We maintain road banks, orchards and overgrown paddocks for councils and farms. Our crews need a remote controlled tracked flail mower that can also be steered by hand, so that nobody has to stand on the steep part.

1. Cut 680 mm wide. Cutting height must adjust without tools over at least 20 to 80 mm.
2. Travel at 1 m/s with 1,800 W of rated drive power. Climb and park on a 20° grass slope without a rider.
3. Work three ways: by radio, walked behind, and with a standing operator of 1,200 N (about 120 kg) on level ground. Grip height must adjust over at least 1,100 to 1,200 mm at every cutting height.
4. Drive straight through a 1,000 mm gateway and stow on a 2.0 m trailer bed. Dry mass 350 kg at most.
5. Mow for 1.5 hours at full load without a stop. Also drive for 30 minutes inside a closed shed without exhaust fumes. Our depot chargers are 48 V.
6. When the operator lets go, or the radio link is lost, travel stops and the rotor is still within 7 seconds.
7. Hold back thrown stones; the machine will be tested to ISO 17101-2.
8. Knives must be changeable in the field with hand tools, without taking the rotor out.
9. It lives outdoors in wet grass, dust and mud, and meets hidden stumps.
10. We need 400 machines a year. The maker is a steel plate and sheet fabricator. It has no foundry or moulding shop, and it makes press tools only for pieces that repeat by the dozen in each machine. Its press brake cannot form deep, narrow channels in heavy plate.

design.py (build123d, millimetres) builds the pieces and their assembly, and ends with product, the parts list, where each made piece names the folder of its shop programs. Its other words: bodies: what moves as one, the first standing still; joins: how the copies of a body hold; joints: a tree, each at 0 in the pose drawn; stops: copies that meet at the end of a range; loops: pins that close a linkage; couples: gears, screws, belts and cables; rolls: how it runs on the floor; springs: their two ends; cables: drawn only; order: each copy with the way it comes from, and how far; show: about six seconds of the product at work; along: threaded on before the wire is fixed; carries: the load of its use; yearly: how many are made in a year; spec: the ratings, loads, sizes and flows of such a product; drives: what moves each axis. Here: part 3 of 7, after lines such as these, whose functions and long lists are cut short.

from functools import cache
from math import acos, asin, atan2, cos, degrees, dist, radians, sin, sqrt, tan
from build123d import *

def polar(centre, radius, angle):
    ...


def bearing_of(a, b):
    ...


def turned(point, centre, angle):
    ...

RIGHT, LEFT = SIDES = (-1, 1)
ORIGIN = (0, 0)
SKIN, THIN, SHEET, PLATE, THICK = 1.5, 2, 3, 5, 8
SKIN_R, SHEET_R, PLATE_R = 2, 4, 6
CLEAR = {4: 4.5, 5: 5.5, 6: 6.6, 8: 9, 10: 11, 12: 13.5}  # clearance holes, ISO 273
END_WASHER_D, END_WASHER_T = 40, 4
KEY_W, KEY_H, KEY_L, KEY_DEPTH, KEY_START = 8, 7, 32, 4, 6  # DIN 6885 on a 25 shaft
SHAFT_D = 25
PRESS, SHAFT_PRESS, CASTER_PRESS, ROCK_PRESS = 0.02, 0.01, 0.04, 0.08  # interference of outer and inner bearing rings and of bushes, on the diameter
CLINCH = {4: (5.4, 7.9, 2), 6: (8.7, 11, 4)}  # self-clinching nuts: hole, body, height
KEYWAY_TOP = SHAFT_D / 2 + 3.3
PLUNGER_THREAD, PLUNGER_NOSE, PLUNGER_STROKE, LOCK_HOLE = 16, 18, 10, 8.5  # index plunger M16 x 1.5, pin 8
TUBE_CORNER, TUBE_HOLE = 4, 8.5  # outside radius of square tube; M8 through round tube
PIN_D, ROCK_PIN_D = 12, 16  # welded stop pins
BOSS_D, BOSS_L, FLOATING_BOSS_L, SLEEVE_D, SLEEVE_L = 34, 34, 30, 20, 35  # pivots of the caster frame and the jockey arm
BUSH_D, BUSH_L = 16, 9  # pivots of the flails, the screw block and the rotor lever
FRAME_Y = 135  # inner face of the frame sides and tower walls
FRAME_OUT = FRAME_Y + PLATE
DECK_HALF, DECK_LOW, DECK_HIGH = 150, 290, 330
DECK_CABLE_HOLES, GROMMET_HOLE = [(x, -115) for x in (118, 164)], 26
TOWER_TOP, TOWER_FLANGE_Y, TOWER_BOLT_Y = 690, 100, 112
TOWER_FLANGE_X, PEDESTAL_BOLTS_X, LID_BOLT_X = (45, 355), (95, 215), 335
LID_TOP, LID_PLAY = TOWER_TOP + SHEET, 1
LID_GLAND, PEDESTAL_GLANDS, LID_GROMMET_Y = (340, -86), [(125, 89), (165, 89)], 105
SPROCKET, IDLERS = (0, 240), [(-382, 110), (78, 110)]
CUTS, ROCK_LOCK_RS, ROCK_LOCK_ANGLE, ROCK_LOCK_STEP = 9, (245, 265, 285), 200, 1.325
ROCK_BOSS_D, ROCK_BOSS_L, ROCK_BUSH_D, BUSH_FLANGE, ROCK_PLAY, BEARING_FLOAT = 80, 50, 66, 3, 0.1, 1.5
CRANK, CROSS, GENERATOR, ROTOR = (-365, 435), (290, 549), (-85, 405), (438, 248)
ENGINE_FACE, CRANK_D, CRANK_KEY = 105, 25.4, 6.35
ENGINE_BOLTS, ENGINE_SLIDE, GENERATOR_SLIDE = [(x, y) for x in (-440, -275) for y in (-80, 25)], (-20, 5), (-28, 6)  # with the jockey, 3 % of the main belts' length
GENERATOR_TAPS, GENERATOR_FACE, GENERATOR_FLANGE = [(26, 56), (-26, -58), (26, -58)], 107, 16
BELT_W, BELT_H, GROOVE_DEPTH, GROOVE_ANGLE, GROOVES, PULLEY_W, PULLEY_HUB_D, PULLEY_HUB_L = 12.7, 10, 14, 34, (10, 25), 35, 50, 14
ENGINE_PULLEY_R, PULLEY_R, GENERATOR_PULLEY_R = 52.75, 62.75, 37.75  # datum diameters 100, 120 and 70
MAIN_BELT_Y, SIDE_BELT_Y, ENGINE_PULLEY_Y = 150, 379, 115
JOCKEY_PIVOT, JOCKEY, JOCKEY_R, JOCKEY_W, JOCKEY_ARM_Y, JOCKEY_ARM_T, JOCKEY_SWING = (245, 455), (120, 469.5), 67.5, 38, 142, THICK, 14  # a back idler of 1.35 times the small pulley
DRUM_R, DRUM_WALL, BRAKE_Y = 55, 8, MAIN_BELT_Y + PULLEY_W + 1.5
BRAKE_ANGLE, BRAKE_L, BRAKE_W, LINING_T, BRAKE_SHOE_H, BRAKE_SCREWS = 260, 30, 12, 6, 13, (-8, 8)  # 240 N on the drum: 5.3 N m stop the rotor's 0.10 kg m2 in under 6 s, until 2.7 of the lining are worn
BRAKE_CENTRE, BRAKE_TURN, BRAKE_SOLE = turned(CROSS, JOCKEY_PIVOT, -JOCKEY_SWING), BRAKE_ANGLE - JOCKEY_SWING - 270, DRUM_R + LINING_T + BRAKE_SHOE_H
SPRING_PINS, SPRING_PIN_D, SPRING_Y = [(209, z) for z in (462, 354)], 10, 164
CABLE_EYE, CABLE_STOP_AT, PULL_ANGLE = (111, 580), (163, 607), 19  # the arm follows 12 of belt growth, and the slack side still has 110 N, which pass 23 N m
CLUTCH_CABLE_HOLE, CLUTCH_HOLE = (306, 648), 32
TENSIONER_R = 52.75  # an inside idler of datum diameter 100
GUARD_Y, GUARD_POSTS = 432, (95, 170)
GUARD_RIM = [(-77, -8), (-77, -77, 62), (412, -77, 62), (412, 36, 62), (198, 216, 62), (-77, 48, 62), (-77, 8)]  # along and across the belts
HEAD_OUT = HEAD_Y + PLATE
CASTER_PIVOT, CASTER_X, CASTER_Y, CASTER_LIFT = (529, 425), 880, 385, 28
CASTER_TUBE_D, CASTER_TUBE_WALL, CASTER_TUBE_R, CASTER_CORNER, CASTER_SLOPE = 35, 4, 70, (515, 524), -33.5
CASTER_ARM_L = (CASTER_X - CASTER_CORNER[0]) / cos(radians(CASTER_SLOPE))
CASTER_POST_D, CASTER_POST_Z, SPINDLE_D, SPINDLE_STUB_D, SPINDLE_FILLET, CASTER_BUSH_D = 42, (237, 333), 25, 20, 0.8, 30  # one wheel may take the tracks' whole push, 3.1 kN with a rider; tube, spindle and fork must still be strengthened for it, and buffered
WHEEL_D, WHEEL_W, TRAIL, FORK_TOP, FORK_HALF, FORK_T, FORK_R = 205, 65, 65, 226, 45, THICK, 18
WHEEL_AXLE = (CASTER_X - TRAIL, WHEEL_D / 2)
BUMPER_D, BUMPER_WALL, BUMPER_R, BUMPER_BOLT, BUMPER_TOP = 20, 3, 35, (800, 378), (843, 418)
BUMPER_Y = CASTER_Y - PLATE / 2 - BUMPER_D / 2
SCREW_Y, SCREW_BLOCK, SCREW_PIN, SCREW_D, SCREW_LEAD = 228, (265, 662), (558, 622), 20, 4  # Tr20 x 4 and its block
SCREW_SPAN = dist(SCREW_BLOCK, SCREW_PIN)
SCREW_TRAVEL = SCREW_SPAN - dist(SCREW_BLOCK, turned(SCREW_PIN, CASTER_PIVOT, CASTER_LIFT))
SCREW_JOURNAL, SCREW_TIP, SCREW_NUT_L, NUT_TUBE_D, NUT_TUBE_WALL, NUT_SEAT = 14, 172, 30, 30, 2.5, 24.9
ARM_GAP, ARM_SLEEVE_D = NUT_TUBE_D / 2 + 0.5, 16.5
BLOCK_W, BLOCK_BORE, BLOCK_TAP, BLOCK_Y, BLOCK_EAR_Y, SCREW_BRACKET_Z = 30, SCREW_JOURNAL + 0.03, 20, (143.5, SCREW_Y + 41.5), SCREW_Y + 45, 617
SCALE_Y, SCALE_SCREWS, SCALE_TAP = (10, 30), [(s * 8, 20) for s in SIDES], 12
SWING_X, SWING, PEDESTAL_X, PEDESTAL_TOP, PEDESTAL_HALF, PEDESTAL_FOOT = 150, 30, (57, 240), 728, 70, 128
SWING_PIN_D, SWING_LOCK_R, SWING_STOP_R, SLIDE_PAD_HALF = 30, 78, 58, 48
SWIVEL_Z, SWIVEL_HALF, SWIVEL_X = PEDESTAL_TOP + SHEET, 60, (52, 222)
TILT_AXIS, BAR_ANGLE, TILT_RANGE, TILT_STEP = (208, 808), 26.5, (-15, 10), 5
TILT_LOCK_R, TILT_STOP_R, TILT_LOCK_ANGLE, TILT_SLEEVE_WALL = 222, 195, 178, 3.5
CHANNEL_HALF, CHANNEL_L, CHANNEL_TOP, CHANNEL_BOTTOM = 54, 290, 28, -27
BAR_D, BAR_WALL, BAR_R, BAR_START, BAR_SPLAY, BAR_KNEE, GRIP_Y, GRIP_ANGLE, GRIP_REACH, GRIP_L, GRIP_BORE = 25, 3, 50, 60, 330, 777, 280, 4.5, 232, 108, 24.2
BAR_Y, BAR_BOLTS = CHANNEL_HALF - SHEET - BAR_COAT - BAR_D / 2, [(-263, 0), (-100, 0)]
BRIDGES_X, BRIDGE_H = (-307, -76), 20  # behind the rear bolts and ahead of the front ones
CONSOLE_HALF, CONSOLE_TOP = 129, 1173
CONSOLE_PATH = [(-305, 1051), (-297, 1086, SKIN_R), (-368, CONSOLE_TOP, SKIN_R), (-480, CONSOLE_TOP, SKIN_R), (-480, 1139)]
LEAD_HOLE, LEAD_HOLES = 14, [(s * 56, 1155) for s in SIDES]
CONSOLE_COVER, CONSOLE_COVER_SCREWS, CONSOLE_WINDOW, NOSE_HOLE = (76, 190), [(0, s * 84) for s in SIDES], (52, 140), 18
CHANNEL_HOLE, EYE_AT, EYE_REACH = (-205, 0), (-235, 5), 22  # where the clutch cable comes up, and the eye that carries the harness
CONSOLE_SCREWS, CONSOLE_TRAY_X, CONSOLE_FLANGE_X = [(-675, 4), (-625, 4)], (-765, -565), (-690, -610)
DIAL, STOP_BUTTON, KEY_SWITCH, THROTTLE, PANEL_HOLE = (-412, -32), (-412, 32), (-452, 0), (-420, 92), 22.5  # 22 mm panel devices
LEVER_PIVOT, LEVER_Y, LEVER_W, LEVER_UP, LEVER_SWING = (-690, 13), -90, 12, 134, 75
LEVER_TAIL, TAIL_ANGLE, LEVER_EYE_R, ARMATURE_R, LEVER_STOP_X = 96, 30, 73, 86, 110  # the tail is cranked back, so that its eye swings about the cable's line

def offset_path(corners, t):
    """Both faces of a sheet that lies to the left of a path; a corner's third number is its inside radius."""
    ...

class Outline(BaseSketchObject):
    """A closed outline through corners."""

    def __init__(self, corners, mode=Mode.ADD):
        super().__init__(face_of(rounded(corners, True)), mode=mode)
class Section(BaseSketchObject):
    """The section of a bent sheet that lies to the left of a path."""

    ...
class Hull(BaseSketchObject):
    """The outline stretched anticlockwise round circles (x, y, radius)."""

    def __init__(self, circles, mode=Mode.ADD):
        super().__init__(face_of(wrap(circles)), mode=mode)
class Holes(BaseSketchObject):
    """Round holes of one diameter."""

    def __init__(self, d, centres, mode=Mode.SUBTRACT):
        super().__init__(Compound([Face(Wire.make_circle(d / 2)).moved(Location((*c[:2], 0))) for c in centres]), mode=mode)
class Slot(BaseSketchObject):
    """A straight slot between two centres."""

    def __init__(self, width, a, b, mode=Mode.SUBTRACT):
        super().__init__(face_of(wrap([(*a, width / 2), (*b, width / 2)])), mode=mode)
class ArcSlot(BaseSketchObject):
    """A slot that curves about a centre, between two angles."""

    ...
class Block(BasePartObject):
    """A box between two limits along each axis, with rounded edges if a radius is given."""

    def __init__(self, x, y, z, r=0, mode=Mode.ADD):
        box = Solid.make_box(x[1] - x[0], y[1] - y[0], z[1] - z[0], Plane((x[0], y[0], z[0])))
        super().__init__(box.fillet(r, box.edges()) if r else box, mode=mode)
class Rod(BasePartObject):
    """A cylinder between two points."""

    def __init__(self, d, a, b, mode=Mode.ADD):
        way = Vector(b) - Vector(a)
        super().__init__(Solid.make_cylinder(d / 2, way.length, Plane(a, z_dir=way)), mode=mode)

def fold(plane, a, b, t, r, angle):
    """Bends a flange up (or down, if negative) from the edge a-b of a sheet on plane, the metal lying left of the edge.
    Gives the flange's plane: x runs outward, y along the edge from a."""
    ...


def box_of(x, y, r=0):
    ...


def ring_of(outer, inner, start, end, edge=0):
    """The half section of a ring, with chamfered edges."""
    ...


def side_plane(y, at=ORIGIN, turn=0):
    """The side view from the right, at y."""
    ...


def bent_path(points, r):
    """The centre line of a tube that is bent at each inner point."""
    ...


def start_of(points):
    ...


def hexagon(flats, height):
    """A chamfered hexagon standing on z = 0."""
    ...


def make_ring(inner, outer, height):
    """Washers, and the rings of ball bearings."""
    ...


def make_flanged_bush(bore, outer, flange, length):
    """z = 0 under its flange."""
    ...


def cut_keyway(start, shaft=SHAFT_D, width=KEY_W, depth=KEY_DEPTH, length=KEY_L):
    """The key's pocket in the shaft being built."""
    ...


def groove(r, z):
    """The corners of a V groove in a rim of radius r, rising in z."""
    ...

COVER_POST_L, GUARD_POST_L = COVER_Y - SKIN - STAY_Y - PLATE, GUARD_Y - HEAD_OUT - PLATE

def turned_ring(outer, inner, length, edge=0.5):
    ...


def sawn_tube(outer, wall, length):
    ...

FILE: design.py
# ---------------------------------------------------------------- belt drive


def make_pulley():
    length = PULLEY_W + PULLEY_HUB_L
    with BuildPart() as p:
        with BuildSketch(Plane.XZ):
            Outline([(SHAFT_D / 2, 0, -0.5), (PULLEY_R, 0, -0.5), *[c for z in GROOVES for c in groove(PULLEY_R, z)], (PULLEY_R, PULLEY_W, -0.5), (PULLEY_HUB_D / 2, PULLEY_W), (PULLEY_HUB_D / 2, length, -1), (SHAFT_D / 2, length, -0.5)])
        revolve(axis=Axis.Z)
        Block((0, KEYWAY_TOP), (-KEY_W / 2, KEY_W / 2), (0, length), mode=Mode.SUBTRACT)
        Rod(6, (0, 0, PULLEY_SCREW_Z), (0, PULLEY_HUB_D / 2, PULLEY_SCREW_Z), Mode.SUBTRACT)
    return p.part


def make_brake_pulley():
    """With the brake's drum; its set screw goes in through a groove."""
    length, inner = PULLEY_W + PULLEY_HUB_L, DRUM_R - DRUM_WALL
    with BuildPart() as p:
        with BuildSketch(Plane.XZ):
            Outline([(SHAFT_D / 2, 0, -0.5), (PULLEY_R, 0, -0.5), *[c for z in GROOVES for c in groove(PULLEY_R, z)], (PULLEY_R, PULLEY_W, -0.5), (DRUM_R, PULLEY_W), (DRUM_R, length, -0.5),
                     (inner, length, -0.5), (inner, PULLEY_W), (SHAFT_D / 2, PULLEY_W, -0.5)])
        revolve(axis=Axis.Z)
        Block((0, KEYWAY_TOP), (-KEY_W / 2, KEY_W / 2), (0, length), mode=Mode.SUBTRACT)
        Rod(6, (0, 0, GROOVES[1]), (0, PULLEY_HUB_D / 2, GROOVES[1]), Mode.SUBTRACT)
        Rod(CLEAR[6], (0, PULLEY_HUB_D / 2, GROOVES[1]), (0, PULLEY_R, GROOVES[1]), Mode.SUBTRACT)
    return p.part


PULLEY_SCREW_Z = PULLEY_W + PULLEY_HUB_L / 2 + 1
ENGINE_PULLEY_L = MAIN_BELT_Y + PULLEY_W - ENGINE_PULLEY_Y
ENGINE_GROOVES = (GROOVES[0], *(MAIN_BELT_Y - ENGINE_PULLEY_Y + z for z in GROOVES))
CRANK_KEYWAY_TOP = CRANK_D / 2 + 3


def make_engine_pulley():
    """On the 1 inch shaft with its 1/4 inch key; the inner groove drives the generator."""
    r = ENGINE_PULLEY_R
    with BuildPart() as p:
        with BuildSketch(Plane.XZ):
            Outline([(CRANK_D / 2, 0, -0.5), (r, 0, -0.5), *[c for z in ENGINE_GROOVES for c in groove(r, z)], (r, ENGINE_PULLEY_L, -0.5), (CRANK_D / 2, ENGINE_PULLEY_L, -0.5)])
        revolve(axis=Axis.Z)
        Block((0, CRANK_KEYWAY_TOP), (-CRANK_KEY / 2, CRANK_KEY / 2), (0, ENGINE_PULLEY_L), mode=Mode.SUBTRACT)
    return p.part


CROSS_SHAFT_END = MAIN_BELT_Y + PULLEY_W + PULLEY_HUB_L
CROSS_SHAFT_L = CROSS_SHAFT_END + SIDE_BELT_Y + PULLEY_W + PULLEY_HUB_L
CROSS_KEYS = (PULLEY_W + PULLEY_HUB_L - KEY_START - KEY_L, CROSS_SHAFT_END + SIDE_BELT_Y + KEY_START)


def make_cross_shaft():
    with BuildPart() as p:
        Rod(SHAFT_D, (0, 0, 0), (0, 0, CROSS_SHAFT_L))
        for start in CROSS_KEYS:
            cut_keyway(start)
    return p.part


def make_flange_bearing():
    """UCFL205 housing."""
    with BuildPart() as p:
        with BuildSketch():
            Hull([(0, -49.5, 15.5), (0, 0, 34)])
            Hull([(0, 0, 34), (0, 49.5, 15.5)])
            Holes(16, [(0, -49.5), (0, 49.5)])
        extrude(amount=13)
        Rod(66, (0, 0, 13), (0, 0, 27))
        Rod(34.2, (0, 0, 0), (0, 0, 27), Mode.SUBTRACT)
    return p.part


def make_flange_bearing_ring():
    with BuildPart() as p:
        with BuildSketch(Plane.XZ):
            Outline(ring_of(34, SHAFT_D, 1.7, 35.7, 0.5))
        revolve(axis=Axis.Z)
        Rod(6, (0, 0, 31.5), (17, 0, 31.5), Mode.SUBTRACT)
    return p.part


def make_jockey_arm():
    root = [turned((BRAKE_CENTRE[0] + s * (BRAKE_L / 2 - 1), BRAKE_CENTRE[1] - BRAKE_SOLE - THICK / 2), BRAKE_CENTRE, BRAKE_TURN) for s in SIDES]  # of the brake's carrier
    with BuildPart() as p:
        with BuildSketch():
            Hull([(*JOCKEY_PIVOT, 25), (*CABLE_EYE, 10), (*JOCKEY, 15)])
            Hull([(*JOCKEY_PIVOT, 25), (*root[1], 10), (*root[0], 11)])
            Outline([(130, 492, 6), (200, 484, 6), (124, 552, 6)], Mode.SUBTRACT)
            Holes(BOSS_D + 0.3, [JOCKEY_PIVOT])
            Holes(10, [JOCKEY])
            Holes(SPRING_PIN_D + 0.2, SPRING_PINS[:1])
            Holes(4.5, [CABLE_EYE])  # for the cable's Z end
        extrude(amount=JOCKEY_ARM_T)
    return p.part


def make_brake_carrier():
    """Stands on the arm and reaches past the belts."""
    root = JOCKEY_ARM_Y + JOCKEY_ARM_T - BRAKE_Y
    with BuildPart() as p:
        with BuildSketch():
            Outline([(-BRAKE_L / 2, root), (BRAKE_L / 2, root), (BRAKE_L / 2, BRAKE_W + 1, 2), (-BRAKE_L / 2, BRAKE_W + 1, 2)])
            Holes(CLEAR[5], [(x, BRAKE_W / 2) for x in BRAKE_SCREWS])
        extrude(amount=THICK)
    return p.part


def make_brake_block():
    """The shoe, drawn about the drum's axis."""
    with BuildPart() as p:
        with BuildSketch():
            Outline(box_of((-BRAKE_L / 2, BRAKE_L / 2), (-BRAKE_SOLE, -DRUM_R)))
            Holes(2 * (DRUM_R + LINING_T), [ORIGIN])
        extrude(amount=BRAKE_W)
        for x in BRAKE_SCREWS:
            Rod(5, (x, -BRAKE_SOLE, BRAKE_W / 2), (x, -DRUM_R, BRAKE_W / 2), Mode.SUBTRACT)
    return p.part


def make_brake_lining():
    """Bought strip, bonded to the shoe."""
    with BuildPart() as p:
        with BuildSketch():
            Circle(DRUM_R + LINING_T)
            Holes(2 * DRUM_R, [ORIGIN])
            Outline([ORIGIN, *[(s * BRAKE_L, -2 * (DRUM_R + LINING_T)) for s in SIDES]], Mode.INTERSECT)
        extrude(amount=BRAKE_W)
    return p.part


def spring_pin(foot):
    """From y = foot, with a groove for the spring's hook."""
    r, seat, length = SPRING_PIN_D / 2, SPRING_Y - foot - 2, SPRING_Y - foot + 6
    with BuildPart() as p:
        with BuildSketch(Plane.XZ):
            Outline([ORIGIN, (r, 0, -0.5), (r, seat), (r - 1, seat), (r - 1, seat + 4), (r, seat + 4), (r, length, -0.5), (0, length)])
        revolve(axis=Axis.Z)
    return p.part


def make_arm_spring_pin():
    return spring_pin(JOCKEY_ARM_Y)


def make_wall_spring_pin():
    return spring_pin(FRAME_Y)


SPRING_D, SPRING_WIRE, SPRING_COILS, SPRING_FREE = 26, 3.2, 12, 76  # 255 N on the brake, 325 N when mowing
SPRING_HOOK = SPRING_PIN_D / 2 - 1 + SPRING_WIRE / 2  # from a pin's axis to the wire in its groove
SPRING_ENDS = [(x, -SPRING_Y, z + way * SPRING_HOOK) for (x, z), way in zip(SPRING_PINS, (1, -1))]
SPRING_L = round(dist(*SPRING_ENDS), 1)


def make_jockey_spring():
    with BuildPart() as p:
        add(sawn_tube(SPRING_D, SPRING_WIRE, SPRING_L))
        for z in (SPRING_HOOK, SPRING_L - SPRING_HOOK):  # the eyes of its hooks
            Rod(SPRING_PIN_D, (0, -SPRING_D, z), (0, SPRING_D, z), Mode.SUBTRACT)
    return p.part


WALL_STOP_RISE, LEVER_STOP_RISE = 10.5, 31.5


def cable_stop(foot, rise):
    with BuildPart() as p:
        with BuildSketch():
            Outline([(-foot / 2, 0), (foot / 2, 0), (8, rise + 7, 3), (-8, rise + 7, 3)])
            Holes(6, [(0, rise)])
        extrude(amount=THICK)
    return p.part


def make_wall_cable_stop():
    return cable_stop(24, WALL_STOP_RISE)


def make_lever_cable_stop():
    return cable_stop(32, LEVER_STOP_RISE)


ADJUSTER_L, SPRUNG_ADJUSTER_L, ADJUSTER_THREAD = 20, 110, 14


def make_adjuster(d, length):
    """Bought Bowden adjuster; z = 0 under its lock nut."""
    with BuildPart() as p:
        Rod(6, (0, 0, -ADJUSTER_THREAD), (0, 0, 8))
        add(hexagon(10, 3.2))
        Rod(d, (0, 0, 8), (0, 0, length))
        Rod(2.5, (0, 0, -ADJUSTER_THREAD), (0, 0, length), Mode.SUBTRACT)
    return p.part


def make_jockey_wheel():
    web = JOCKEY_R - 3
    with BuildPart() as p:
        with BuildSketch(Plane.XZ):
            Outline([(10.05, 2), (20, 2), (20, 16), (web, 16), (web, 2), (JOCKEY_R, 2), (JOCKEY_R, JOCKEY_W - 2), (web, JOCKEY_W - 2), (web, JOCKEY_W - 16), (20, JOCKEY_W - 16), (20, JOCKEY_W - 2), (10.05, JOCKEY_W - 2)])
        revolve(axis=Axis.Z)
    return p.part


def make_tensioner_wheel():
    r, start = TENSIONER_R, (JOCKEY_W - PULLEY_W) / 2
    with BuildPart() as p:
        with BuildSketch(Plane.XZ):
            Outline([(10.05, start), (r, start, -0.5), *[c for z in GROOVES for c in groove(r, start + z)], (r, start + PULLEY_W, -0.5), (10.05, start + PULLEY_W)])
        revolve(axis=Axis.Z)
    return p.part


def make_jockey_hub():
    return make_ring(10.2, 20, JOCKEY_W)


TENSIONER_Y = SIDE_BELT_Y + (PULLEY_W - JOCKEY_W) / 2


def make_tensioner_spacer():
    return turned_ring(24, 10.5, TENSIONER_Y - HEAD_OUT - PLATE)


def make_belt_guard_rim():
    with BuildPart() as p:
        with BuildSketch():
            Section(GUARD_RIM, SKIN)
        extrude(amount=GUARD_POST_L)
    return p.part


def make_belt_guard_lid():
    with BuildPart() as p:
        with BuildSketch():
            Outline([(x, y, r + SKIN) for x, y, r in GUARD_RIM[1:-1]])
            Holes(CLEAR[6], [(x, 0) for x in GUARD_POSTS])
        extrude(amount=-SKIN)
    return p.part


# The bought engine, about its crankshaft and the machine's middle plane
CYLINDER = Plane((0, -15, 0), x_dir=(0, 1, 0), z_dir=(cos(radians(25)), 0, sin(radians(25))))
ENGINE_FOOT = DECK_LOW + PLATE - CRANK[1]
ENGINE_TAPS = [(x - CRANK[0], y) for x, y in ENGINE_BOLTS]


def make_engine():
    with BuildPart() as p:
        with BuildSketch(side_plane(-ENGINE_FACE)):
            Outline([(-95, -115, 15), (110, -115, 15), (125, 20, 40), (80, 140, 30), (-128, 140, 30), (-122, -20, 80)])
        extrude(amount=-180)
        Block((-105, 115), (-ENGINE_FACE - 12, 60), (ENGINE_FOOT, ENGINE_FOOT + 30), 3)
        for at in [(-100, 115), (-20, 122), (65, 112), (104, 10), (90, -88), (-72, -88), (-104, 10)]:  # cover bolts
            Rod(16, (at[0], -ENGINE_FACE - 6, at[1]), (at[0], -ENGINE_FACE, at[1]))
        for x in (-105, 55):  # tank feet
            Block((x, x + 40), (-90, 60), (135, 170))
        for x in (-94, -75, 48):  # foot bosses
            Rod(12, (x, -ENGINE_FACE - 12, ENGINE_FOOT), (x, -ENGINE_FACE - 12, ENGINE_FOOT + 34))
        Rod(14, (90, -ENGINE_FACE - 20, ENGINE_FOOT + 13), (90, -ENGINE_FACE, ENGINE_FOOT + 13))  # drain plug
        Block((-72, -32), (-ENGINE_FACE - 14, -ENGINE_FACE + 2), (108, 138), 3)  # oil alert unit
        Rod(10, (-52, -ENGINE_FACE - 18, 123), (-52, -ENGINE_FACE, 123))
        Block((28, 74), (-154, -ENGINE_FACE + 2), (134, 138))  # lifting eye
        with BuildSketch(side_plane(-150)):
            Outline([(28, 134), (74, 134), (77, 204, 16), (40, 204, 16)])
            Holes(22, [(58, 186)])
        extrude(amount=4)
        Rod(26, (-110, -70, -55), (-141, -70, -40))  # oil filler
        with BuildSketch(CYLINDER.offset(90)):
            RectangleRounded(112, 100, 30)
        extrude(amount=200)
        for k in range(9):
            with BuildSketch(CYLINDER.offset(140 + 13 * k)):
                RectangleRounded(146, 124, 24)
            extrude(amount=4)
        with BuildSketch(CYLINDER.offset(290)):
            RectangleRounded(100, 86, 20)
        extrude(amount=32, taper=12)
        Rod(36, (245, -60, 130), (245, -60, 192))  # exhaust pipe
        Block((200, 270), (40, 140), (130, 190), 8)  # carburettor
        Rod(35.2, (0, -ENGINE_FACE, 0), (0, 60, 0), Mode.SUBTRACT)
        with BuildSketch(Plane.XY.offset(ENGINE_FOOT)):
            Holes(10, ENGINE_TAPS, Mode.ADD)
        extrude(amount=22, mode=Mode.SUBTRACT)
    return p.part


CRANK_END = ENGINE_PULLEY_L - 1
CRANK_KEY_SIZE = dict(shaft=CRANK_D, width=CRANK_KEY, depth=3.6, length=50)


def make_crankshaft():
    """z = 0 on the pulley's shoulder."""
    with BuildPart() as p:
        with BuildSketch(Plane.XZ):
            Outline([(0, -170), (17.5, -170), (17.5, 0), (CRANK_D / 2, 0), (CRANK_D / 2, CRANK_END, -1), (5, CRANK_END), (5, CRANK_END - 24), (0, CRANK_END - 24)])
        revolve(axis=Axis.Z)
        cut_keyway(10, **CRANK_KEY_SIZE)
    return p.part


def make_fuel_tank():
    with BuildPart() as p:
        with BuildSketch(Plane.XY.offset(242)):
            with Locations((-10, 0)):
                RectangleRounded(258, 300, 40)
        extrude(amount=84, taper=4)
        fillet(p.edges().group_by(Axis.Z)[-1], 22)
        with BuildSketch(Plane.XY.offset(242)):
            with Locations((-10, 0)):
                RectangleRounded(258, 300, 40)
        extrude(amount=-72, taper=4)
        fillet(p.edges().group_by(Axis.Z)[0], 16)
        with BuildSketch(Plane.XY.offset(240)):  # seam
            with Locations((-10, 0)):
                RectangleRounded(268, 310, 45)
        extrude(amount=4)
        Rod(96, (-10, 0, 324), (-10, 0, 338))  # filler cap
        with Locations((-10, 0, 0)), PolarLocations(0, 8):
            Block((44, 53), (-7, 7), (327, 337))
    return p.part


MUFFLER = [(130, 192, 6), (324, 192, 6), (330, 320, 12), (278, 372, 12), (130, 372, 12)]


def make_muffler():
    """With its guard of wire mesh."""
    with BuildPart() as p:
        with BuildSketch(side_plane(-165)):
            Outline(MUFFLER)
        extrude(amount=-165)
        with BuildSketch(side_plane(-161)):
            Outline([(134, 196), (320, 196), (326, 318, 9), (276, 368, 9), (134, 368, 9)])
        extrude(amount=-157, mode=Mode.SUBTRACT)
        with BuildSketch(side_plane(-165)):
            with Locations(*[(152 + 26 * i, 212 + 24 * k) for i in range(7) for k in range(7) if 26 * i + 24 * k < 258]):
                Rectangle(21, 19)
        extrude(amount=-4, mode=Mode.SUBTRACT)
        with BuildSketch(Plane.XY.offset(372)):
            with Locations((204, -82)), GridLocations(26, 50, 5, 3):
                Rectangle(21, 44)
        extrude(amount=-4, mode=Mode.SUBTRACT)
        Block((146, 300), (-148, -18), (194, 340), 18)
    return p.part


def make_air_cleaner():
    """Oil bath with its cyclone."""
    with BuildPart() as p:
        with BuildSketch(Plane.XZ):
            Outline([ORIGIN, (52, 0, 8), (58, 60), (64, 60), (64, 68), (60, 68), (60, 120, 14), (30, 120), (30, 128), (46, 128), (46, 158, 10), (0, 158)])
        revolve(axis=Axis.Z)
    return p.part


def make_fan_housing():
    """With the rope starter and the enlarged intake screen; z runs to the left."""
    with BuildPart() as p:
        with BuildSketch(Plane.XZ):
            Outline([ORIGIN, (124, 0), (124, 105, 25), (98, 105), (98, 170, 14), (0, 170)])
        revolve(axis=Axis.Z)
        with PolarLocations(0, 20):
            Block((34, 80), (-3, 3), (166, 170), mode=Mode.SUBTRACT)
        Rod(10, (-60, -60, 125), (-84, -84, 125))
        Rod(20, (-62, -116, 125), (-116, -62, 125))  # starter handle
    return p.part


def make_dipstick():
    with BuildPart() as p:
        Rod(28, (0, 0, 0), (0, 0, 10))
        Block((-15, 15), (-4, 4), (8, 30), 3)
    return p.part


def make_generator():
    """Bolted by its face, so that its belt is set from the side."""
    with BuildPart() as p:
        Rod(116, (0, -GENERATOR_FACE, 0), (0, 30, 0))
        for k in range(7):
            Rod(122, (0, -86 + 17 * k, 0), (0, -80 + 17 * k, 0))
        with BuildSketch(side_plane(-GENERATOR_FACE)):
            for at in GENERATOR_TAPS:
                Hull([(0, 0, 30), (*at, 9)])
        extrude(amount=-GENERATOR_FLANGE)
        with BuildSketch(side_plane(-GENERATOR_FACE)):
            Holes(8, GENERATOR_TAPS, Mode.ADD)
        extrude(amount=-GENERATOR_FLANGE, mode=Mode.SUBTRACT)
        Rod(17.1, (0, -GENERATOR_FACE, 0), (0, 10, 0), Mode.SUBTRACT)
    return p.part


def make_generator_shaft():
    """With its pulley, from z = 0."""
    r = GENERATOR_PULLEY_R
    with BuildPart() as p:
        with BuildSketch(Plane.XZ):
            Outline([(0, -120), (8.5, -120), (8.5, 0), (r, 0), *groove(r, GROOVES[0]), (r, 2 * GROOVES[0]), (0, 2 * GROOVES[0])])
        revolve(axis=Axis.Z)
    return p.part


# ---------------------------------------------------------------- caster frame and cutting height


def on_arm(along, above, r=0):
    """A corner beside a caster arm, measured from the cross tube."""
    return (*polar(polar(CASTER_CORNER, along, CASTER_SLOPE), above, CASTER_SLOPE + 90), r)


CASTER_TUBE_PATH = [(CASTER_ARM_L - 6, -CASTER_Y, 0), (0, -CASTER_Y, 0), (0, CASTER_Y, 0), (CASTER_ARM_L - 6, CASTER_Y, 0)]
POST_AXIS = Vector(sin(radians(CASTER_SLOPE)), 0, cos(radians(CASTER_SLOPE)))  # upright, as the tube lies


def make_caster_tube():
    with BuildPart() as p:
        with BuildSketch(start_of(CASTER_TUBE_PATH)):
            Circle(CASTER_TUBE_D / 2)
            Holes(CASTER_TUBE_D - 2 * CASTER_TUBE_WALL, [ORIGIN])
        sweep(path=bent_path(CASTER_TUBE_PATH, CASTER_TUBE_R))
        for s in SIDES:  # notched for the posts
            centre = Vector(CASTER_ARM_L, s * CASTER_Y, 0)
            Rod(CASTER_POST_D, centre - POST_AXIS * 50, centre + POST_AXIS * 50, Mode.SUBTRACT)
    return p.part


def make_caster_gusset():
    under = -CASTER_TUBE_D / 2
    with BuildPart() as p:
        with BuildSketch():
            Outline([(488, 402, 25), on_arm(226, under - 7), on_arm(226, under), on_arm(CASTER_TUBE_R + 2, under), (548, 474)])
            Outline([(556, 416, 4), (636, 404, 2), (572, 446, 4)], Mode.SUBTRACT)
            Holes(BOSS_D + 16, [CASTER_PIVOT], Mode.ADD)
            Holes(BOSS_D + 0.3, [CASTER_PIVOT])
        extrude(amount=PLATE)
    return p.part


CASTER_POST_L = CASTER_POST_Z[1] - CASTER_POST_Z[0]

def make_caster_post():
    """Bored to H7 when the caster frame has been welded."""
    return turned_ring(CASTER_POST_D, CASTER_BUSH_D, CASTER_POST_L)


def make_caster_bush():
    """Bought, and drawn as supplied: pressed in on a mandrel, its bore closes to 25 H7."""
    return make_flanged_bush(SPINDLE_D + CASTER_PRESS, CASTER_BUSH_D + CASTER_PRESS, 35, 22)


def fork_half(s):
    """The fork is too deep for the brake in one piece: two halves, butt-welded round the spindle. Its origin lies on the floor under the swivel."""
    web, half, (rear, front) = Plane.XY.offset(FORK_TOP - FORK_T), FORK_HALF - FORK_T - FORK_R, (-28, 24)
    root = FORK_TOP - FORK_T - FORK_R
    with BuildPart() as p:
        with BuildSketch(web):
            Outline(box_of((rear, front), (0, s * half)))
            Holes(SPINDLE_STUB_D + 0.3, [ORIGIN])
        extrude(amount=FORK_T)
        leg = lambda x, z, r=0: (root - z, x - rear if s == RIGHT else front - x, r)
        with BuildSketch(fold(web, *[(rear, s * half), (front, s * half)][::-s], FORK_T, FORK_R, -90)):
            Outline([leg(front, root), leg(front, 104, 70), leg(-TRAIL - 32, 66, 20), leg(-TRAIL - 14, 124, 16), leg(rear - 6, 140, 30), leg(rear, root)])
            Holes(12.5, [leg(-TRAIL, WHEEL_D / 2)])
        extrude(amount=FORK_T)
    return p.part


def make_right_fork_half():
    return fork_half(RIGHT)


def make_left_fork_half():
    return fork_half(LEFT)


SPINDLE_COLLAR = CASTER_POST_Z[0] - BUSH_FLANGE - FORK_TOP
SPINDLE_L = CASTER_POST_Z[1] + BUSH_FLANGE + 0.4 - FORK_TOP


def make_caster_spindle():
    r, stub = SPINDLE_D / 2 - 0.03, SPINDLE_STUB_D / 2
    with BuildPart() as p:
        with BuildSketch(Plane.XZ):
            Outline([(0, -FORK_T), (stub, -FORK_T, -1), (stub, 0), (18, 0), (18, SPINDLE_COLLAR, -0.5), (r, SPINDLE_COLLAR, SPINDLE_FILLET), (r, SPINDLE_L, -0.5), (5, SPINDLE_L), (5, SPINDLE_L - 22), (0, SPINDLE_L - 22)])
        revolve(axis=Axis.Z)
    return p.part


def make_caster_cap():
    """Bought; z = 0 under the end washer that it grips."""
    r = END_WASHER_D / 2 - 0.6
    with BuildPart() as p:
        with BuildSketch(Plane.XZ):
            Outline([(r, 0, -0.5), (22, 0), (22, 15, 5), (0, 15), (0, 13), (r - 1, 13, 3), (r - 1, END_WASHER_T), (r, END_WASHER_T)])
        revolve(axis=Axis.Z)
    return p.part


def make_caster_wheel():
    r, half = WHEEL_D / 2, WHEEL_W / 2
    with BuildPart() as p:
        with BuildSketch(Plane.XZ):
            flank = [(10.05, half + 2), (24, half + 2), (24, 3), (r - 7, 3), (r - 7, half), (r, half, 5)]
            Outline([*flank, *[(c[0], -c[1], *c[2:]) for c in flank[::-1]]])
        revolve(axis=Axis.Z)
        with PolarLocations(0, 12):
            Block((22, r - 5), (-2, 2), (4 - half, half - 4))
    return p.part


def make_wheel_sleeve():
    return make_ring(12.2, 20, 2 * (FORK_HALF - FORK_T))


BUMPER_LEG, BUMPER_ANGLE = dist(BUMPER_BOLT, BUMPER_TOP), bearing_of(BUMPER_BOLT, BUMPER_TOP)
BUMPER_TAIL, BUMPER_HOLES = 14, (0, 18)  # along its legs
BUMPER_BOLTS = [polar(BUMPER_BOLT, along, BUMPER_ANGLE) for along in BUMPER_HOLES]
BUMPER_PATH = [(-BUMPER_TAIL, -BUMPER_Y, 0), (BUMPER_LEG, -BUMPER_Y, 0), (BUMPER_LEG, BUMPER_Y, 0), (-BUMPER_TAIL, BUMPER_Y, 0)]


def make_tube_plug():
    """z = 0 under its head."""
    r = BUMPER_D / 2 - BUMPER_WALL + 0.02
    with BuildPart() as p:
        with BuildSketch(Plane.XZ):
            Outline([ORIGIN, (r - 1.5, 0), (r - 1.5, -8), (r, -8, -0.6), (r, 0), (BUMPER_D / 2, 0), (BUMPER_D / 2, 3, 2), (0, 3)])
        revolve(axis=Axis.Z)
    return p.part


def make_bumper():
    with BuildPart() as p:
        with BuildSketch(start_of(BUMPER_PATH)):
            Circle(BUMPER_D / 2)
            Holes(BUMPER_D - 2 * BUMPER_WALL, [ORIGIN])
        sweep(path=bent_path(BUMPER_PATH, BUMPER_R))
        for x in BUMPER_HOLES:
            Rod(TUBE_HOLE, (x, -CASTER_Y, 0), (x, CASTER_Y, 0), Mode.SUBTRACT)
    return p.part


def make_bumper_lug():
    with BuildPart() as p:
        with BuildSketch():
            Outline([on_arm(290, CASTER_TUBE_D / 2), on_arm(352, CASTER_TUBE_D / 2), on_arm(330, 66, 10), on_arm(307, 66, 10)])
            Holes(CLEAR[8], BUMPER_BOLTS)
        extrude(amount=PLATE)
    return p.part


def make_height_arm():
    with BuildPart() as p:
        with BuildSketch():
            Hull([(*CASTER_CORNER, 24), (*SCREW_PIN, 14)])
            Holes(CASTER_TUBE_D + 0.3, [CASTER_CORNER])
            way = bearing_of(CASTER_CORNER, SCREW_PIN)
            Outline([polar(CASTER_CORNER, r, way + a) for r, a in ((40, 90), (60, 150), (60, 210), (40, 270))], Mode.SUBTRACT)
            Holes(12.3, [SCREW_PIN])
        extrude(amount=PLATE)
    return p.part


def make_screw_bracket():
    """Its origin lies under the block, on the tower wall."""
    reach, height = BLOCK_EAR_Y - FRAME_OUT - PLATE_R, SCREW_BLOCK[1] - SCREW_BRACKET_Z - PLATE - PLATE_R
    with BuildPart() as p:
        with BuildSketch():
            Outline([(-24, 0), (100, 0), (60, reach - 8), (60, reach), (-24, reach)])
        extrude(amount=PLATE)
        with BuildSketch(fold(Plane.XY, (60, reach), (-24, reach), PLATE, PLATE_R, 90)):
            Outline([ORIGIN, (6, 0), (height + 20, 44, 20), (height + 20, 84, 20), (0, 84)])
            Holes(BUSH_D + 0.3, [(height, 60)])
        extrude(amount=PLATE)
    return p.part


def make_screw_block():
    """The screw runs along x."""
    half, ends = BLOCK_W / 2, [y - SCREW_Y for y in BLOCK_Y]
    with BuildPart() as p:
        Block((-half, half), ends, (-half, half))
        Rod(BLOCK_BORE, (-half, 0, 0), (half, 0, 0), Mode.SUBTRACT)
        for y, way in zip(ends, (1, -1)):
            Rod(10, (0, y, 0), (0, y + BLOCK_TAP * way, 0), Mode.SUBTRACT)
        for at in SCALE_SCREWS:
            Rod(4, (*at, half), (*at, half - SCALE_TAP), Mode.SUBTRACT)
    return p.part


SCREW_COLLAR, NUT_AT = BLOCK_W / 2 + 2, SCREW_TIP - SCREW_NUT_L
WHEEL_PIN_AT = -SCREW_COLLAR - 14


def screw_setting(pitch):
    """How far the screw is drawn in when the frame, on level ground, is pitched nose down by this angle."""
    pivot = turned(CASTER_PIVOT, SPROCKET, -pitch)
    lift = degrees(asin((WHEEL_AXLE[1] - pivot[1]) / dist(CASTER_PIVOT, WHEEL_AXLE))) - bearing_of(CASTER_PIVOT, WHEEL_AXLE) + pitch
    return SCREW_SPAN - dist(SCREW_BLOCK, turned(SCREW_PIN, CASTER_PIVOT, lift))


SCALE_TICKS = [[(round(NUT_AT - screw_setting(k * ROCK_LOCK_STEP), 1), SCALE_Y[0] + y) for y in (0, 6 if k % 2 else 11)] for k in range(CUTS)]


def make_height_scale():
    """Read against the nut's flange: a tick for each 10 mm of cutting height, and so for each hole of the track locks."""
    with BuildPart() as p:
        with BuildSketch():
            Outline(box_of((-BLOCK_W / 2, NUT_AT + 10), SCALE_Y, 3))
            Holes(CLEAR[4], SCALE_SCREWS)
        extrude(amount=THIN)
        with BuildSketch(Plane.XY.offset(THIN)):
            for (x, start), (_, end) in SCALE_TICKS:
                Outline(box_of((x - 0.15, x + 0.15), (start, end)))
        extrude(amount=-0.3, mode=Mode.SUBTRACT)
    return p.part


def make_height_screw():
    """Bought lead screw with machined ends, along z from the middle of the block."""
    stop = NUT_AT - SCREW_TRAVEL
    with BuildPart() as p:
        with BuildSketch(Plane.XZ):
            Outline([(0, -55), (SCREW_JOURNAL / 2, -55, -1), (SCREW_JOURNAL / 2, SCREW_COLLAR), (13, SCREW_COLLAR), (13, stop), (SCREW_D / 2, stop), (SCREW_D / 2, SCREW_TIP), (4, SCREW_TIP), (4, SCREW_TIP - 18), (0, SCREW_TIP - 18)])
        revolve(axis=Axis.Z)
        Rod(5, (-10, 0, WHEEL_PIN_AT), (10, 0, WHEEL_PIN_AT), Mode.SUBTRACT)
    return p.part


def make_screw_nut():
    with BuildPart() as p:
        with BuildSketch(Plane.XZ):
            Outline([(SCREW_D / 2, 0), (NUT_TUBE_D / 2, 0), (NUT_TUBE_D / 2, 5), (NUT_SEAT / 2, 5), (NUT_SEAT / 2, SCREW_NUT_L, -0.5), (SCREW_D / 2, SCREW_NUT_L)])
        revolve(axis=Axis.Z)
    return p.part


NUT_TUBE_PIN = SCREW_SPAN - NUT_AT - 5
NUT_TUBE_L = round(NUT_TUBE_PIN + 18)


def make_nut_tube():
    with BuildPart() as p:
        add(sawn_tube(NUT_TUBE_D, NUT_TUBE_WALL, NUT_TUBE_L))
        Rod(ARM_SLEEVE_D + 0.5, (0, -NUT_TUBE_D, NUT_TUBE_PIN), (0, NUT_TUBE_D, NUT_TUBE_PIN), Mode.SUBTRACT)
    return p.part


def make_arm_sleeve():
    return turned_ring(ARM_SLEEVE_D, 12.3, 2 * ARM_GAP, 0.3)


def make_hand_wheel():
    """z = 0 on the face of its hub, which bears on the thrust washer."""
    with BuildPart() as p:
        with BuildSketch(Plane.XZ):
            Outline([(SCREW_JOURNAL / 2, 0), (15, 0), (15, -30), (42, -42), (42, -36, 2), (55, -36, 6), (55, -54, 6), (42, -54, 2), (42, -48), (15, -38), (SCREW_JOURNAL / 2, -38)])
        revolve(axis=Axis.Z)
        Rod(5, (-15, 0, WHEEL_PIN_AT + SCREW_COLLAR), (15, 0, WHEEL_PIN_AT + SCREW_COLLAR), Mode.SUBTRACT)
        with PolarLocations(29, 4, 45):
            Rod(20, (0, 0, -26), (0, 0, -60), Mode.SUBTRACT)
        handle = Plane((-48, 0, -48), x_dir=(0, 1, 0), z_dir=(1, 0, 0))
        with BuildSketch(handle):
            Outline([ORIGIN, (0, -66), (10, -66, 5), (10, -34, 20), (4.5, -12), (4.5, 0)])
        revolve(axis=Axis(handle.origin, (0, 0, 1)))
    return p.part


def make_dowel(d, length):
    with BuildPart() as p:
        with BuildSketch(Plane.XZ):
            Outline([ORIGIN, (d / 2, 0, -0.5), (d / 2, length, -0.5), (0, length)])
        revolve(axis=Axis.Z)
    return p.part


# ---------------------------------------------------------------- handlebar

SWING_AXIS = (SWING_X, 0)
SWING_LOCK, SWING_STOP = polar(SWING_AXIS, SWING_LOCK_R, 180), polar(SWING_AXIS, SWING_STOP_R, 0)
TILT_LOCK, TILT_STOP = (polar(TILT_AXIS, r, TILT_LOCK_ANGLE) for r in (TILT_LOCK_R, TILT_STOP_R))
BAR = Pos(TILT_AXIS[0], 0, TILT_AXIS[1]) * Rot(0, BAR_ANGLE, 0)


def make_pedestal():
    path = [(-PEDESTAL_FOOT, LID_TOP), (PLATE - PEDESTAL_HALF, LID_TOP, PLATE_R), (PLATE - PEDESTAL_HALF, PEDESTAL_TOP - PLATE, PLATE_R)]
    with BuildPart() as p:
        with BuildSketch(Plane.YZ.offset(PEDESTAL_X[0])):
            Section([*path, *[(-c[0], *c[1:]) for c in path[::-1]]], PLATE)
        extrude(amount=PEDESTAL_X[1] - PEDESTAL_X[0])
        with BuildSketch(Plane.XY.offset(LID_TOP)):
            Holes(SWING_PIN_D + 0.3, [SWING_AXIS], Mode.ADD)
            Holes(LOCK_HOLE, [polar(SWING_AXIS, SWING_LOCK_R, 180 + k * SWING / 2) for k in range(-2, 3)], Mode.ADD)
            ArcSlot(PIN_D + 0.6, SWING_AXIS, SWING_STOP_R, 0.3 - SWING, SWING - 0.3, Mode.ADD)
            Holes(CLEAR[8], [(x, s * TOWER_BOLT_Y) for x in PEDESTAL_BOLTS_X for s in SIDES], Mode.ADD)
            Holes(PLUNGER_THREAD, PEDESTAL_GLANDS, Mode.ADD)
        extrude(amount=PEDESTAL_TOP - LID_TOP, mode=Mode.SUBTRACT)
    return p.part


def make_slide_pad():
    """Turns with the swivel, and bears under its whole floor."""
    with BuildPart() as p:
        with BuildSketch():
            Outline(box_of(SWIVEL_X, (-SLIDE_PAD_HALF, SLIDE_PAD_HALF), 15))
            Holes(SWING_PIN_D + 0.5, [SWING_AXIS])
            Holes(PIN_D + 0.5, [SWING_STOP, SWING_LOCK])
        extrude(amount=SHEET)
    return p.part


def make_swivel():
    base, half, (rear, front) = Plane.XY.offset(SWIVEL_Z), SWIVEL_HALF - PLATE - PLATE_R, SWIVEL_X
    root = SWIVEL_Z + PLATE + PLATE_R
    with BuildPart() as p:
        with BuildSketch(base):
            Outline(box_of(SWIVEL_X, (-half, half)))
            Holes(SWING_PIN_D + 0.2, [SWING_AXIS])
            Holes(PLUNGER_THREAD + 0.5, [SWING_LOCK])
            Holes(PIN_D + 0.2, [SWING_STOP])
        extrude(amount=PLATE)
        for s in SIDES:
            wall = lambda x, z, r=0: (z - root, x - rear if s == RIGHT else front - x, r)
            horn = [(38, 750, 4), (34, 768, 4), (2, 768, 10), (2, 836, 8)] if s == RIGHT else [(-34, 796, 14), (-34, 836, 14)]
            with BuildSketch(fold(base, *[(rear, s * half), (front, s * half)][::-s], PLATE, PLATE_R, 90)):
                Outline([wall(*c) for c in [(front, root), (rear, root), *horn, (30, 836, 8), (48, 788, 10), (184, 788, 8), (194, 825, 13), (front + 2, 825, 14)]])
                Holes(12.5, [wall(*TILT_AXIS)])
                if s == LEFT:
                    Holes(PLUNGER_THREAD + 0.5, [wall(*TILT_LOCK)])
                    Holes(CLEAR[10], [wall(*TILT_STOP)])
            extrude(amount=PLATE)
    return p.part


SWING_PIN_L = 2 * PLATE + SHEET + 0.6


def make_swing_pin():
    """z = 0 on the swivel's floor."""
    with BuildPart() as p:
        with BuildSketch(Plane.XZ):
            Outline([(5, -SWING_PIN_L), (SWING_PIN_D / 2, -SWING_PIN_L, -0.5), (SWING_PIN_D / 2, 0), (22, 0), (22, 8, -1), (5, 8)])
        revolve(axis=Axis.Z)
    return p.part


def make_bar_channel():
    web, half, nose = Plane.XY.offset(CHANNEL_TOP - SHEET), CHANNEL_HALF - SHEET - SHEET_R, 8
    root = CHANNEL_TOP - SHEET - SHEET_R
    with BuildPart() as p:
        with BuildSketch(web):
            Outline(box_of((-CHANNEL_L, nose), (-half, half)))
            Holes(CLUTCH_HOLE, [CHANNEL_HOLE])
        extrude(amount=SHEET)
        for s in SIDES:
            wall = lambda x, z, r=0: (root - z, x + CHANNEL_L if s == RIGHT else nose - x, r)
            with BuildSketch(fold(web, *[(-CHANNEL_L, s * half), (nose, s * half)][::-s], SHEET, SHEET_R, -90)):
                Outline([wall(*c) for c in [(-CHANNEL_L, root), (nose, root), (19, 10, 10), (19, -19, 17), (-130, CHANNEL_BOTTOM, 50), (-CHANNEL_L + 22, CHANNEL_BOTTOM, 10), (-CHANNEL_L, -8, 10)]])
                Holes(SLEEVE_D + 0.3, [wall(0, 0)])
                Holes(CLEAR[8], [wall(*at) for at in BAR_BOLTS])
            extrude(amount=SHEET)
    return p.part


def make_cable_eye():
    """Keeps the harness and the throttle cable up, away from the muffler."""
    with BuildPart() as p:
        with BuildSketch():
            Outline([(-EYE_REACH, -15), (-8, -18), (18, -18, 17), (18, 18, 17), (-8, 18), (-EYE_REACH, 15)])
            Holes(GROMMET_HOLE, [ORIGIN])
        extrude(amount=SHEET)
    return p.part


def make_tilt_sleeve():
    return sawn_tube(SLEEVE_D, TILT_SLEEVE_WALL, 2 * (SWIVEL_HALF - PLATE))


def make_tilt_sector():
    """Drawn along the handlebar, about the tilt axis."""
    lock = TILT_LOCK_ANGLE + BAR_ANGLE
    with BuildPart() as p:
        with BuildSketch():
            Circle(TILT_LOCK_R + 13)
            Holes(2 * (TILT_STOP_R - 12), [ORIGIN])
            Outline([(0, -16), (-300, -16), polar(ORIGIN, 330, lock + TILT_RANGE[1] + 4), polar(ORIGIN, 100, lock + TILT_RANGE[1] + 4)], Mode.INTERSECT)
            Outline([polar(ORIGIN, TILT_STOP_R + r, lock + TILT_RANGE[1] + a) for r, a in ((-14, 1), (-2, 4.5), (-14, 4.5))], Mode.SUBTRACT)  # passes the pedestal at the lowest tilt
            Holes(LOCK_HOLE, [polar(ORIGIN, TILT_LOCK_R, lock + a) for a in range(TILT_RANGE[0], TILT_RANGE[1] + 1, TILT_STEP)])
            ArcSlot(10.6, ORIGIN, TILT_STOP_R, lock + TILT_RANGE[0] + 0.09, lock + TILT_RANGE[1] - 0.09)
        extrude(amount=PLATE)
    return p.part


def bar_path(s):
    end = polar((-BAR_KNEE, 0), GRIP_REACH, 180 + BAR_ANGLE - GRIP_ANGLE)
    return [(-BAR_START, s * BAR_Y, 0), (-BAR_SPLAY, s * BAR_Y, 0), (-BAR_KNEE, s * GRIP_Y, 0), (end[0], s * GRIP_Y, end[1])]


def bar_tube(s):
    with BuildPart() as p:
        with BuildSketch(start_of(bar_path(s))):
            Circle(BAR_D / 2)
            Holes(BAR_D - 2 * BAR_WALL, [ORIGIN])
        sweep(path=bent_path(bar_path(s), BAR_R))
        with BuildSketch(Plane.XZ):
            Holes(TUBE_HOLE, BAR_BOLTS, Mode.ADD)
        extrude(amount=CHANNEL_HALF, both=True, mode=Mode.SUBTRACT)
    return p.part


def make_right_bar():
    return bar_tube(RIGHT)


def make_left_bar():
    return bar_tube(LEFT)


def make_bar_bridge():
    """Two are welded between the bars and make them one stiff frame, which keeps the twist off the open channel and its bolts."""
    with BuildPart() as p:
        with BuildSketch():
            Rectangle(2 * BAR_Y, BRIDGE_H)
            Holes(BAR_D + 0.2, [(s * BAR_Y, 0) for s in SIDES])
        extrude(amount=THICK)
    return p.part


TRAY_FLOOR = -BAR_D / 2 - SHEET
HARNESS_HOLE, TERMINALS_X, TERMINAL_SCREW_Y = (-600, 30), -660, 63
TAIL_FORWARD = radians(LEVER_SWING - TAIL_ANGLE)
LEVER_SLOT = (LEVER_PIVOT[0] - 25.5, LEVER_PIVOT[0] + round((LEVER_PIVOT[1] - TRAY_FLOOR) * tan(TAIL_FORWARD) + LEVER_W / 2 / cos(TAIL_FORWARD), 1))


def make_console_tray():
    floor, half, (rear, front), flange = Plane.XY.offset(TRAY_FLOOR), CONSOLE_HALF - THIN - SHEET - SHEET_R, CONSOLE_TRAY_X, CONSOLE_FLANGE_X
    reach = lambda x: BAR_Y + (GRIP_Y - BAR_Y) * (-x - BAR_SPLAY) / (BAR_KNEE - BAR_SPLAY) + 8  # just past the tube's middle
    edge = [(rear, half), (-742, half), (-742, reach(-742), 3), (flange[0] - 12, reach(flange[0] - 12), 3), (flange[0] - 12, half), (flange[1] + 12, half), (flange[1] + 12, reach(flange[1] + 12), 3), (front, reach(front), 3)]
    with BuildPart() as p:
        with BuildSketch(floor):
            Outline([*edge, *[(c[0], -c[1], *c[2:]) for c in edge[::-1]]])
            Outline(box_of(LEVER_SLOT, (LEVER_Y - 6, LEVER_Y + 6), 1), Mode.SUBTRACT)
            Holes(GROMMET_HOLE, [HARNESS_HOLE])
            Holes(CLINCH[4][0], [(TERMINALS_X, s * TERMINAL_SCREW_Y) for s in SIDES])
        extrude(amount=SHEET)
        for s in SIDES:
            with BuildSketch(fold(floor, *[(x, s * half) for x in flange][::-s], SHEET, SHEET_R, 90)):
                root, width = TRAY_FLOOR + SHEET + SHEET_R, flange[1] - flange[0]
                Outline([ORIGIN, (24, 0, 4), (24, width, 4), (0, width)])
                Holes(CLINCH[6][0], [(z - root, x - flange[0]) for x, z in CONSOLE_SCREWS])
            extrude(amount=SHEET)
    return p.part


def on_bar(at):
    """The side view's (x, z) of a place given along the handlebar."""
    return polar(TILT_AXIS, dist(ORIGIN, at), bearing_of(ORIGIN, at) - BAR_ANGLE)


THROTTLE_SCREWS = [(THROTTLE[0] + x, THROTTLE[1]) for x in (-34, 34)]


def on_console(a, b):
    """The middle of the console's outer face between two corners."""
    return Pos((a[0] + b[0]) / 2, 0, (a[1] + b[1]) / 2) * Rot(0, -bearing_of(b, a), 0)


CONSOLE_NOSE, CONSOLE_SLOPE = on_console(*CONSOLE_PATH[:2]), on_console(*CONSOLE_PATH[1:3])


def make_console():
    with BuildPart() as p:
        with BuildSketch(Plane.XZ):
            Section(CONSOLE_PATH, THIN)
        extrude(amount=CONSOLE_HALF, both=True)
        with BuildSketch(Plane.XY.offset(CONSOLE_TOP)):
            Holes(PANEL_HOLE, [DIAL, STOP_BUTTON, KEY_SWITCH], Mode.ADD)
            Holes(CLEAR[5], THROTTLE_SCREWS, Mode.ADD)
            Slot(10, (THROTTLE[0] - 18, THROTTLE[1]), (THROTTLE[0] + 18, THROTTLE[1]), Mode.ADD)
            Outline(box_of((-466, -374), (LEVER_Y - 6, LEVER_Y + 6), 2))
        extrude(amount=-THIN, mode=Mode.SUBTRACT)
        with BuildSketch(Plane.YZ.offset(CONSOLE_PATH[-1][0])):
            Holes(LEAD_HOLE, LEAD_HOLES, Mode.ADD)
        extrude(amount=THIN, mode=Mode.SUBTRACT)
        with BuildSketch(Plane(CONSOLE_NOSE)):
            Holes(NOSE_HOLE, [ORIGIN], Mode.ADD)
        extrude(amount=-THIN, mode=Mode.SUBTRACT)
        with BuildSketch(Plane(CONSOLE_SLOPE)):
            RectangleRounded(*CONSOLE_WINDOW, 6)  # to the terminal block
            Holes(CLINCH[4][0], CONSOLE_COVER_SCREWS, Mode.ADD)
        extrude(amount=-THIN, mode=Mode.SUBTRACT)
    return p.part


def make_console_cover():
    with BuildPart() as p:
        with BuildSketch():
            RectangleRounded(*CONSOLE_COVER, 6)
            Holes(CLEAR[4], CONSOLE_COVER_SCREWS)
        extrude(amount=THIN)
    return p.part


def make_console_side():
    with BuildPart() as p:
        with BuildSketch():
            inside = offset_path(CONSOLE_PATH, THIN)[1]
            Outline([inside[0][:2], *inside[1:-1], inside[-1][:2]])
            Holes(CLEAR[6], [on_bar(at) for at in CONSOLE_SCREWS])
        extrude(amount=THIN)
    return p.part


LEVER_EYE, ARMATURE_AT = (polar(ORIGIN, r, -90 - TAIL_ANGLE) for r in (LEVER_EYE_R, ARMATURE_R))
ARMATURE_HOLE = [(*polar(ARMATURE_AT, s * LEVER_W / 2, -TAIL_ANGLE), THICK / 2) for s in SIDES]


def make_rotor_lever():
    """About its pivot; 130 N at the knob pull the clutch cable with 275 N, and the armature pulls at the magnet with 200."""
    half = LEVER_W / 2
    with BuildPart() as p:
        with BuildSketch():
            Outline([(half, 0), (half, 20), (4, 110), (4, LEVER_UP, 1), (-4, LEVER_UP, 1), (-4, 110), (-half, 20), (-half, 0)])
            with Locations(Rot(0, 0, -TAIL_ANGLE)):
                Outline([(-half, -LEVER_TAIL, 2), (half, -LEVER_TAIL, 2), (half, 0), (-half, 0)])
            Circle(15)
            Holes(BUSH_D + 0.3, [ORIGIN])
            Holes(4.5, [LEVER_EYE])  # for the clevis
        extrude(amount=THICK)
        Rod(CLEAR[4], *ARMATURE_HOLE, Mode.SUBTRACT)
    return p.part


def make_lever_lug():
    with BuildPart() as p:
        with BuildSketch():
            Outline([(-22, -BAR_D / 2 - LEVER_PIVOT[1]), (22, -BAR_D / 2 - LEVER_PIVOT[1]), (12, 14, 10), (-12, 14, 10)])
            Holes(10, [ORIGIN])
        extrude(amount=THICK)
    return p.part


MAGNET_D, MAGNET_L, ARMATURE_T = 40, 27, 5
MAGNET_BACK = LEVER_W / 2 + ARMATURE_T + MAGNET_L
MAGNET_TAB_TOP = ARMATURE_R - (LEVER_PIVOT[1] - TRAY_FLOOR + (MAGNET_BACK + PLATE) * sin(radians(TAIL_ANGLE))) / cos(radians(TAIL_ANGLE))


def make_magnet_tab():
    with BuildPart() as p:
        with BuildSketch():
            Outline([(-16, MAGNET_TAB_TOP), (-16, -14, 10), (16, -14, 10), (16, MAGNET_TAB_TOP)])
            Holes(CLEAR[6], [ORIGIN])
        extrude(amount=PLATE)
    return p.part


def make_magnet():
    with BuildPart() as p:
        Rod(MAGNET_D, (0, 0, 0), (0, 0, MAGNET_L))
        Rod(6, (0, 0, 0), (0, 0, 12), Mode.SUBTRACT)
    return p.part


def make_ball_knob():
    """Pushed on an 8 mm square tang that ends at its middle."""
    with BuildPart() as p:
        Sphere(15)
        Block((-3.96, 3.96), (-3.96, 3.96), (-15, 0), mode=Mode.SUBTRACT)
    return p.part


# Bought controls. Those on the bars are drawn about the knee of the tube, the grip pointing to -x.
STEERING_PIVOT, SAFETY_PIVOT, SAFETY_ANGLE, THROTTLE_PIVOT, THROTTLE_LEAN, THROTTLE_L = (-56, -62), (-27, 25), 57, -14, -6, 104


def make_grip():
    with BuildPart() as p:
        with BuildSketch(Plane.XZ):
            Outline([(0, -3), (17.5, -3, 4), (17.5, 10), (16, 12), (17, GRIP_L / 2), (16, GRIP_L - 10), (18, GRIP_L - 8), (18, GRIP_L - 3), (GRIP_BORE / 2, GRIP_L - 3), (GRIP_BORE / 2, 0), ORIGIN])
        revolve(axis=Axis.Z)
    return p.part
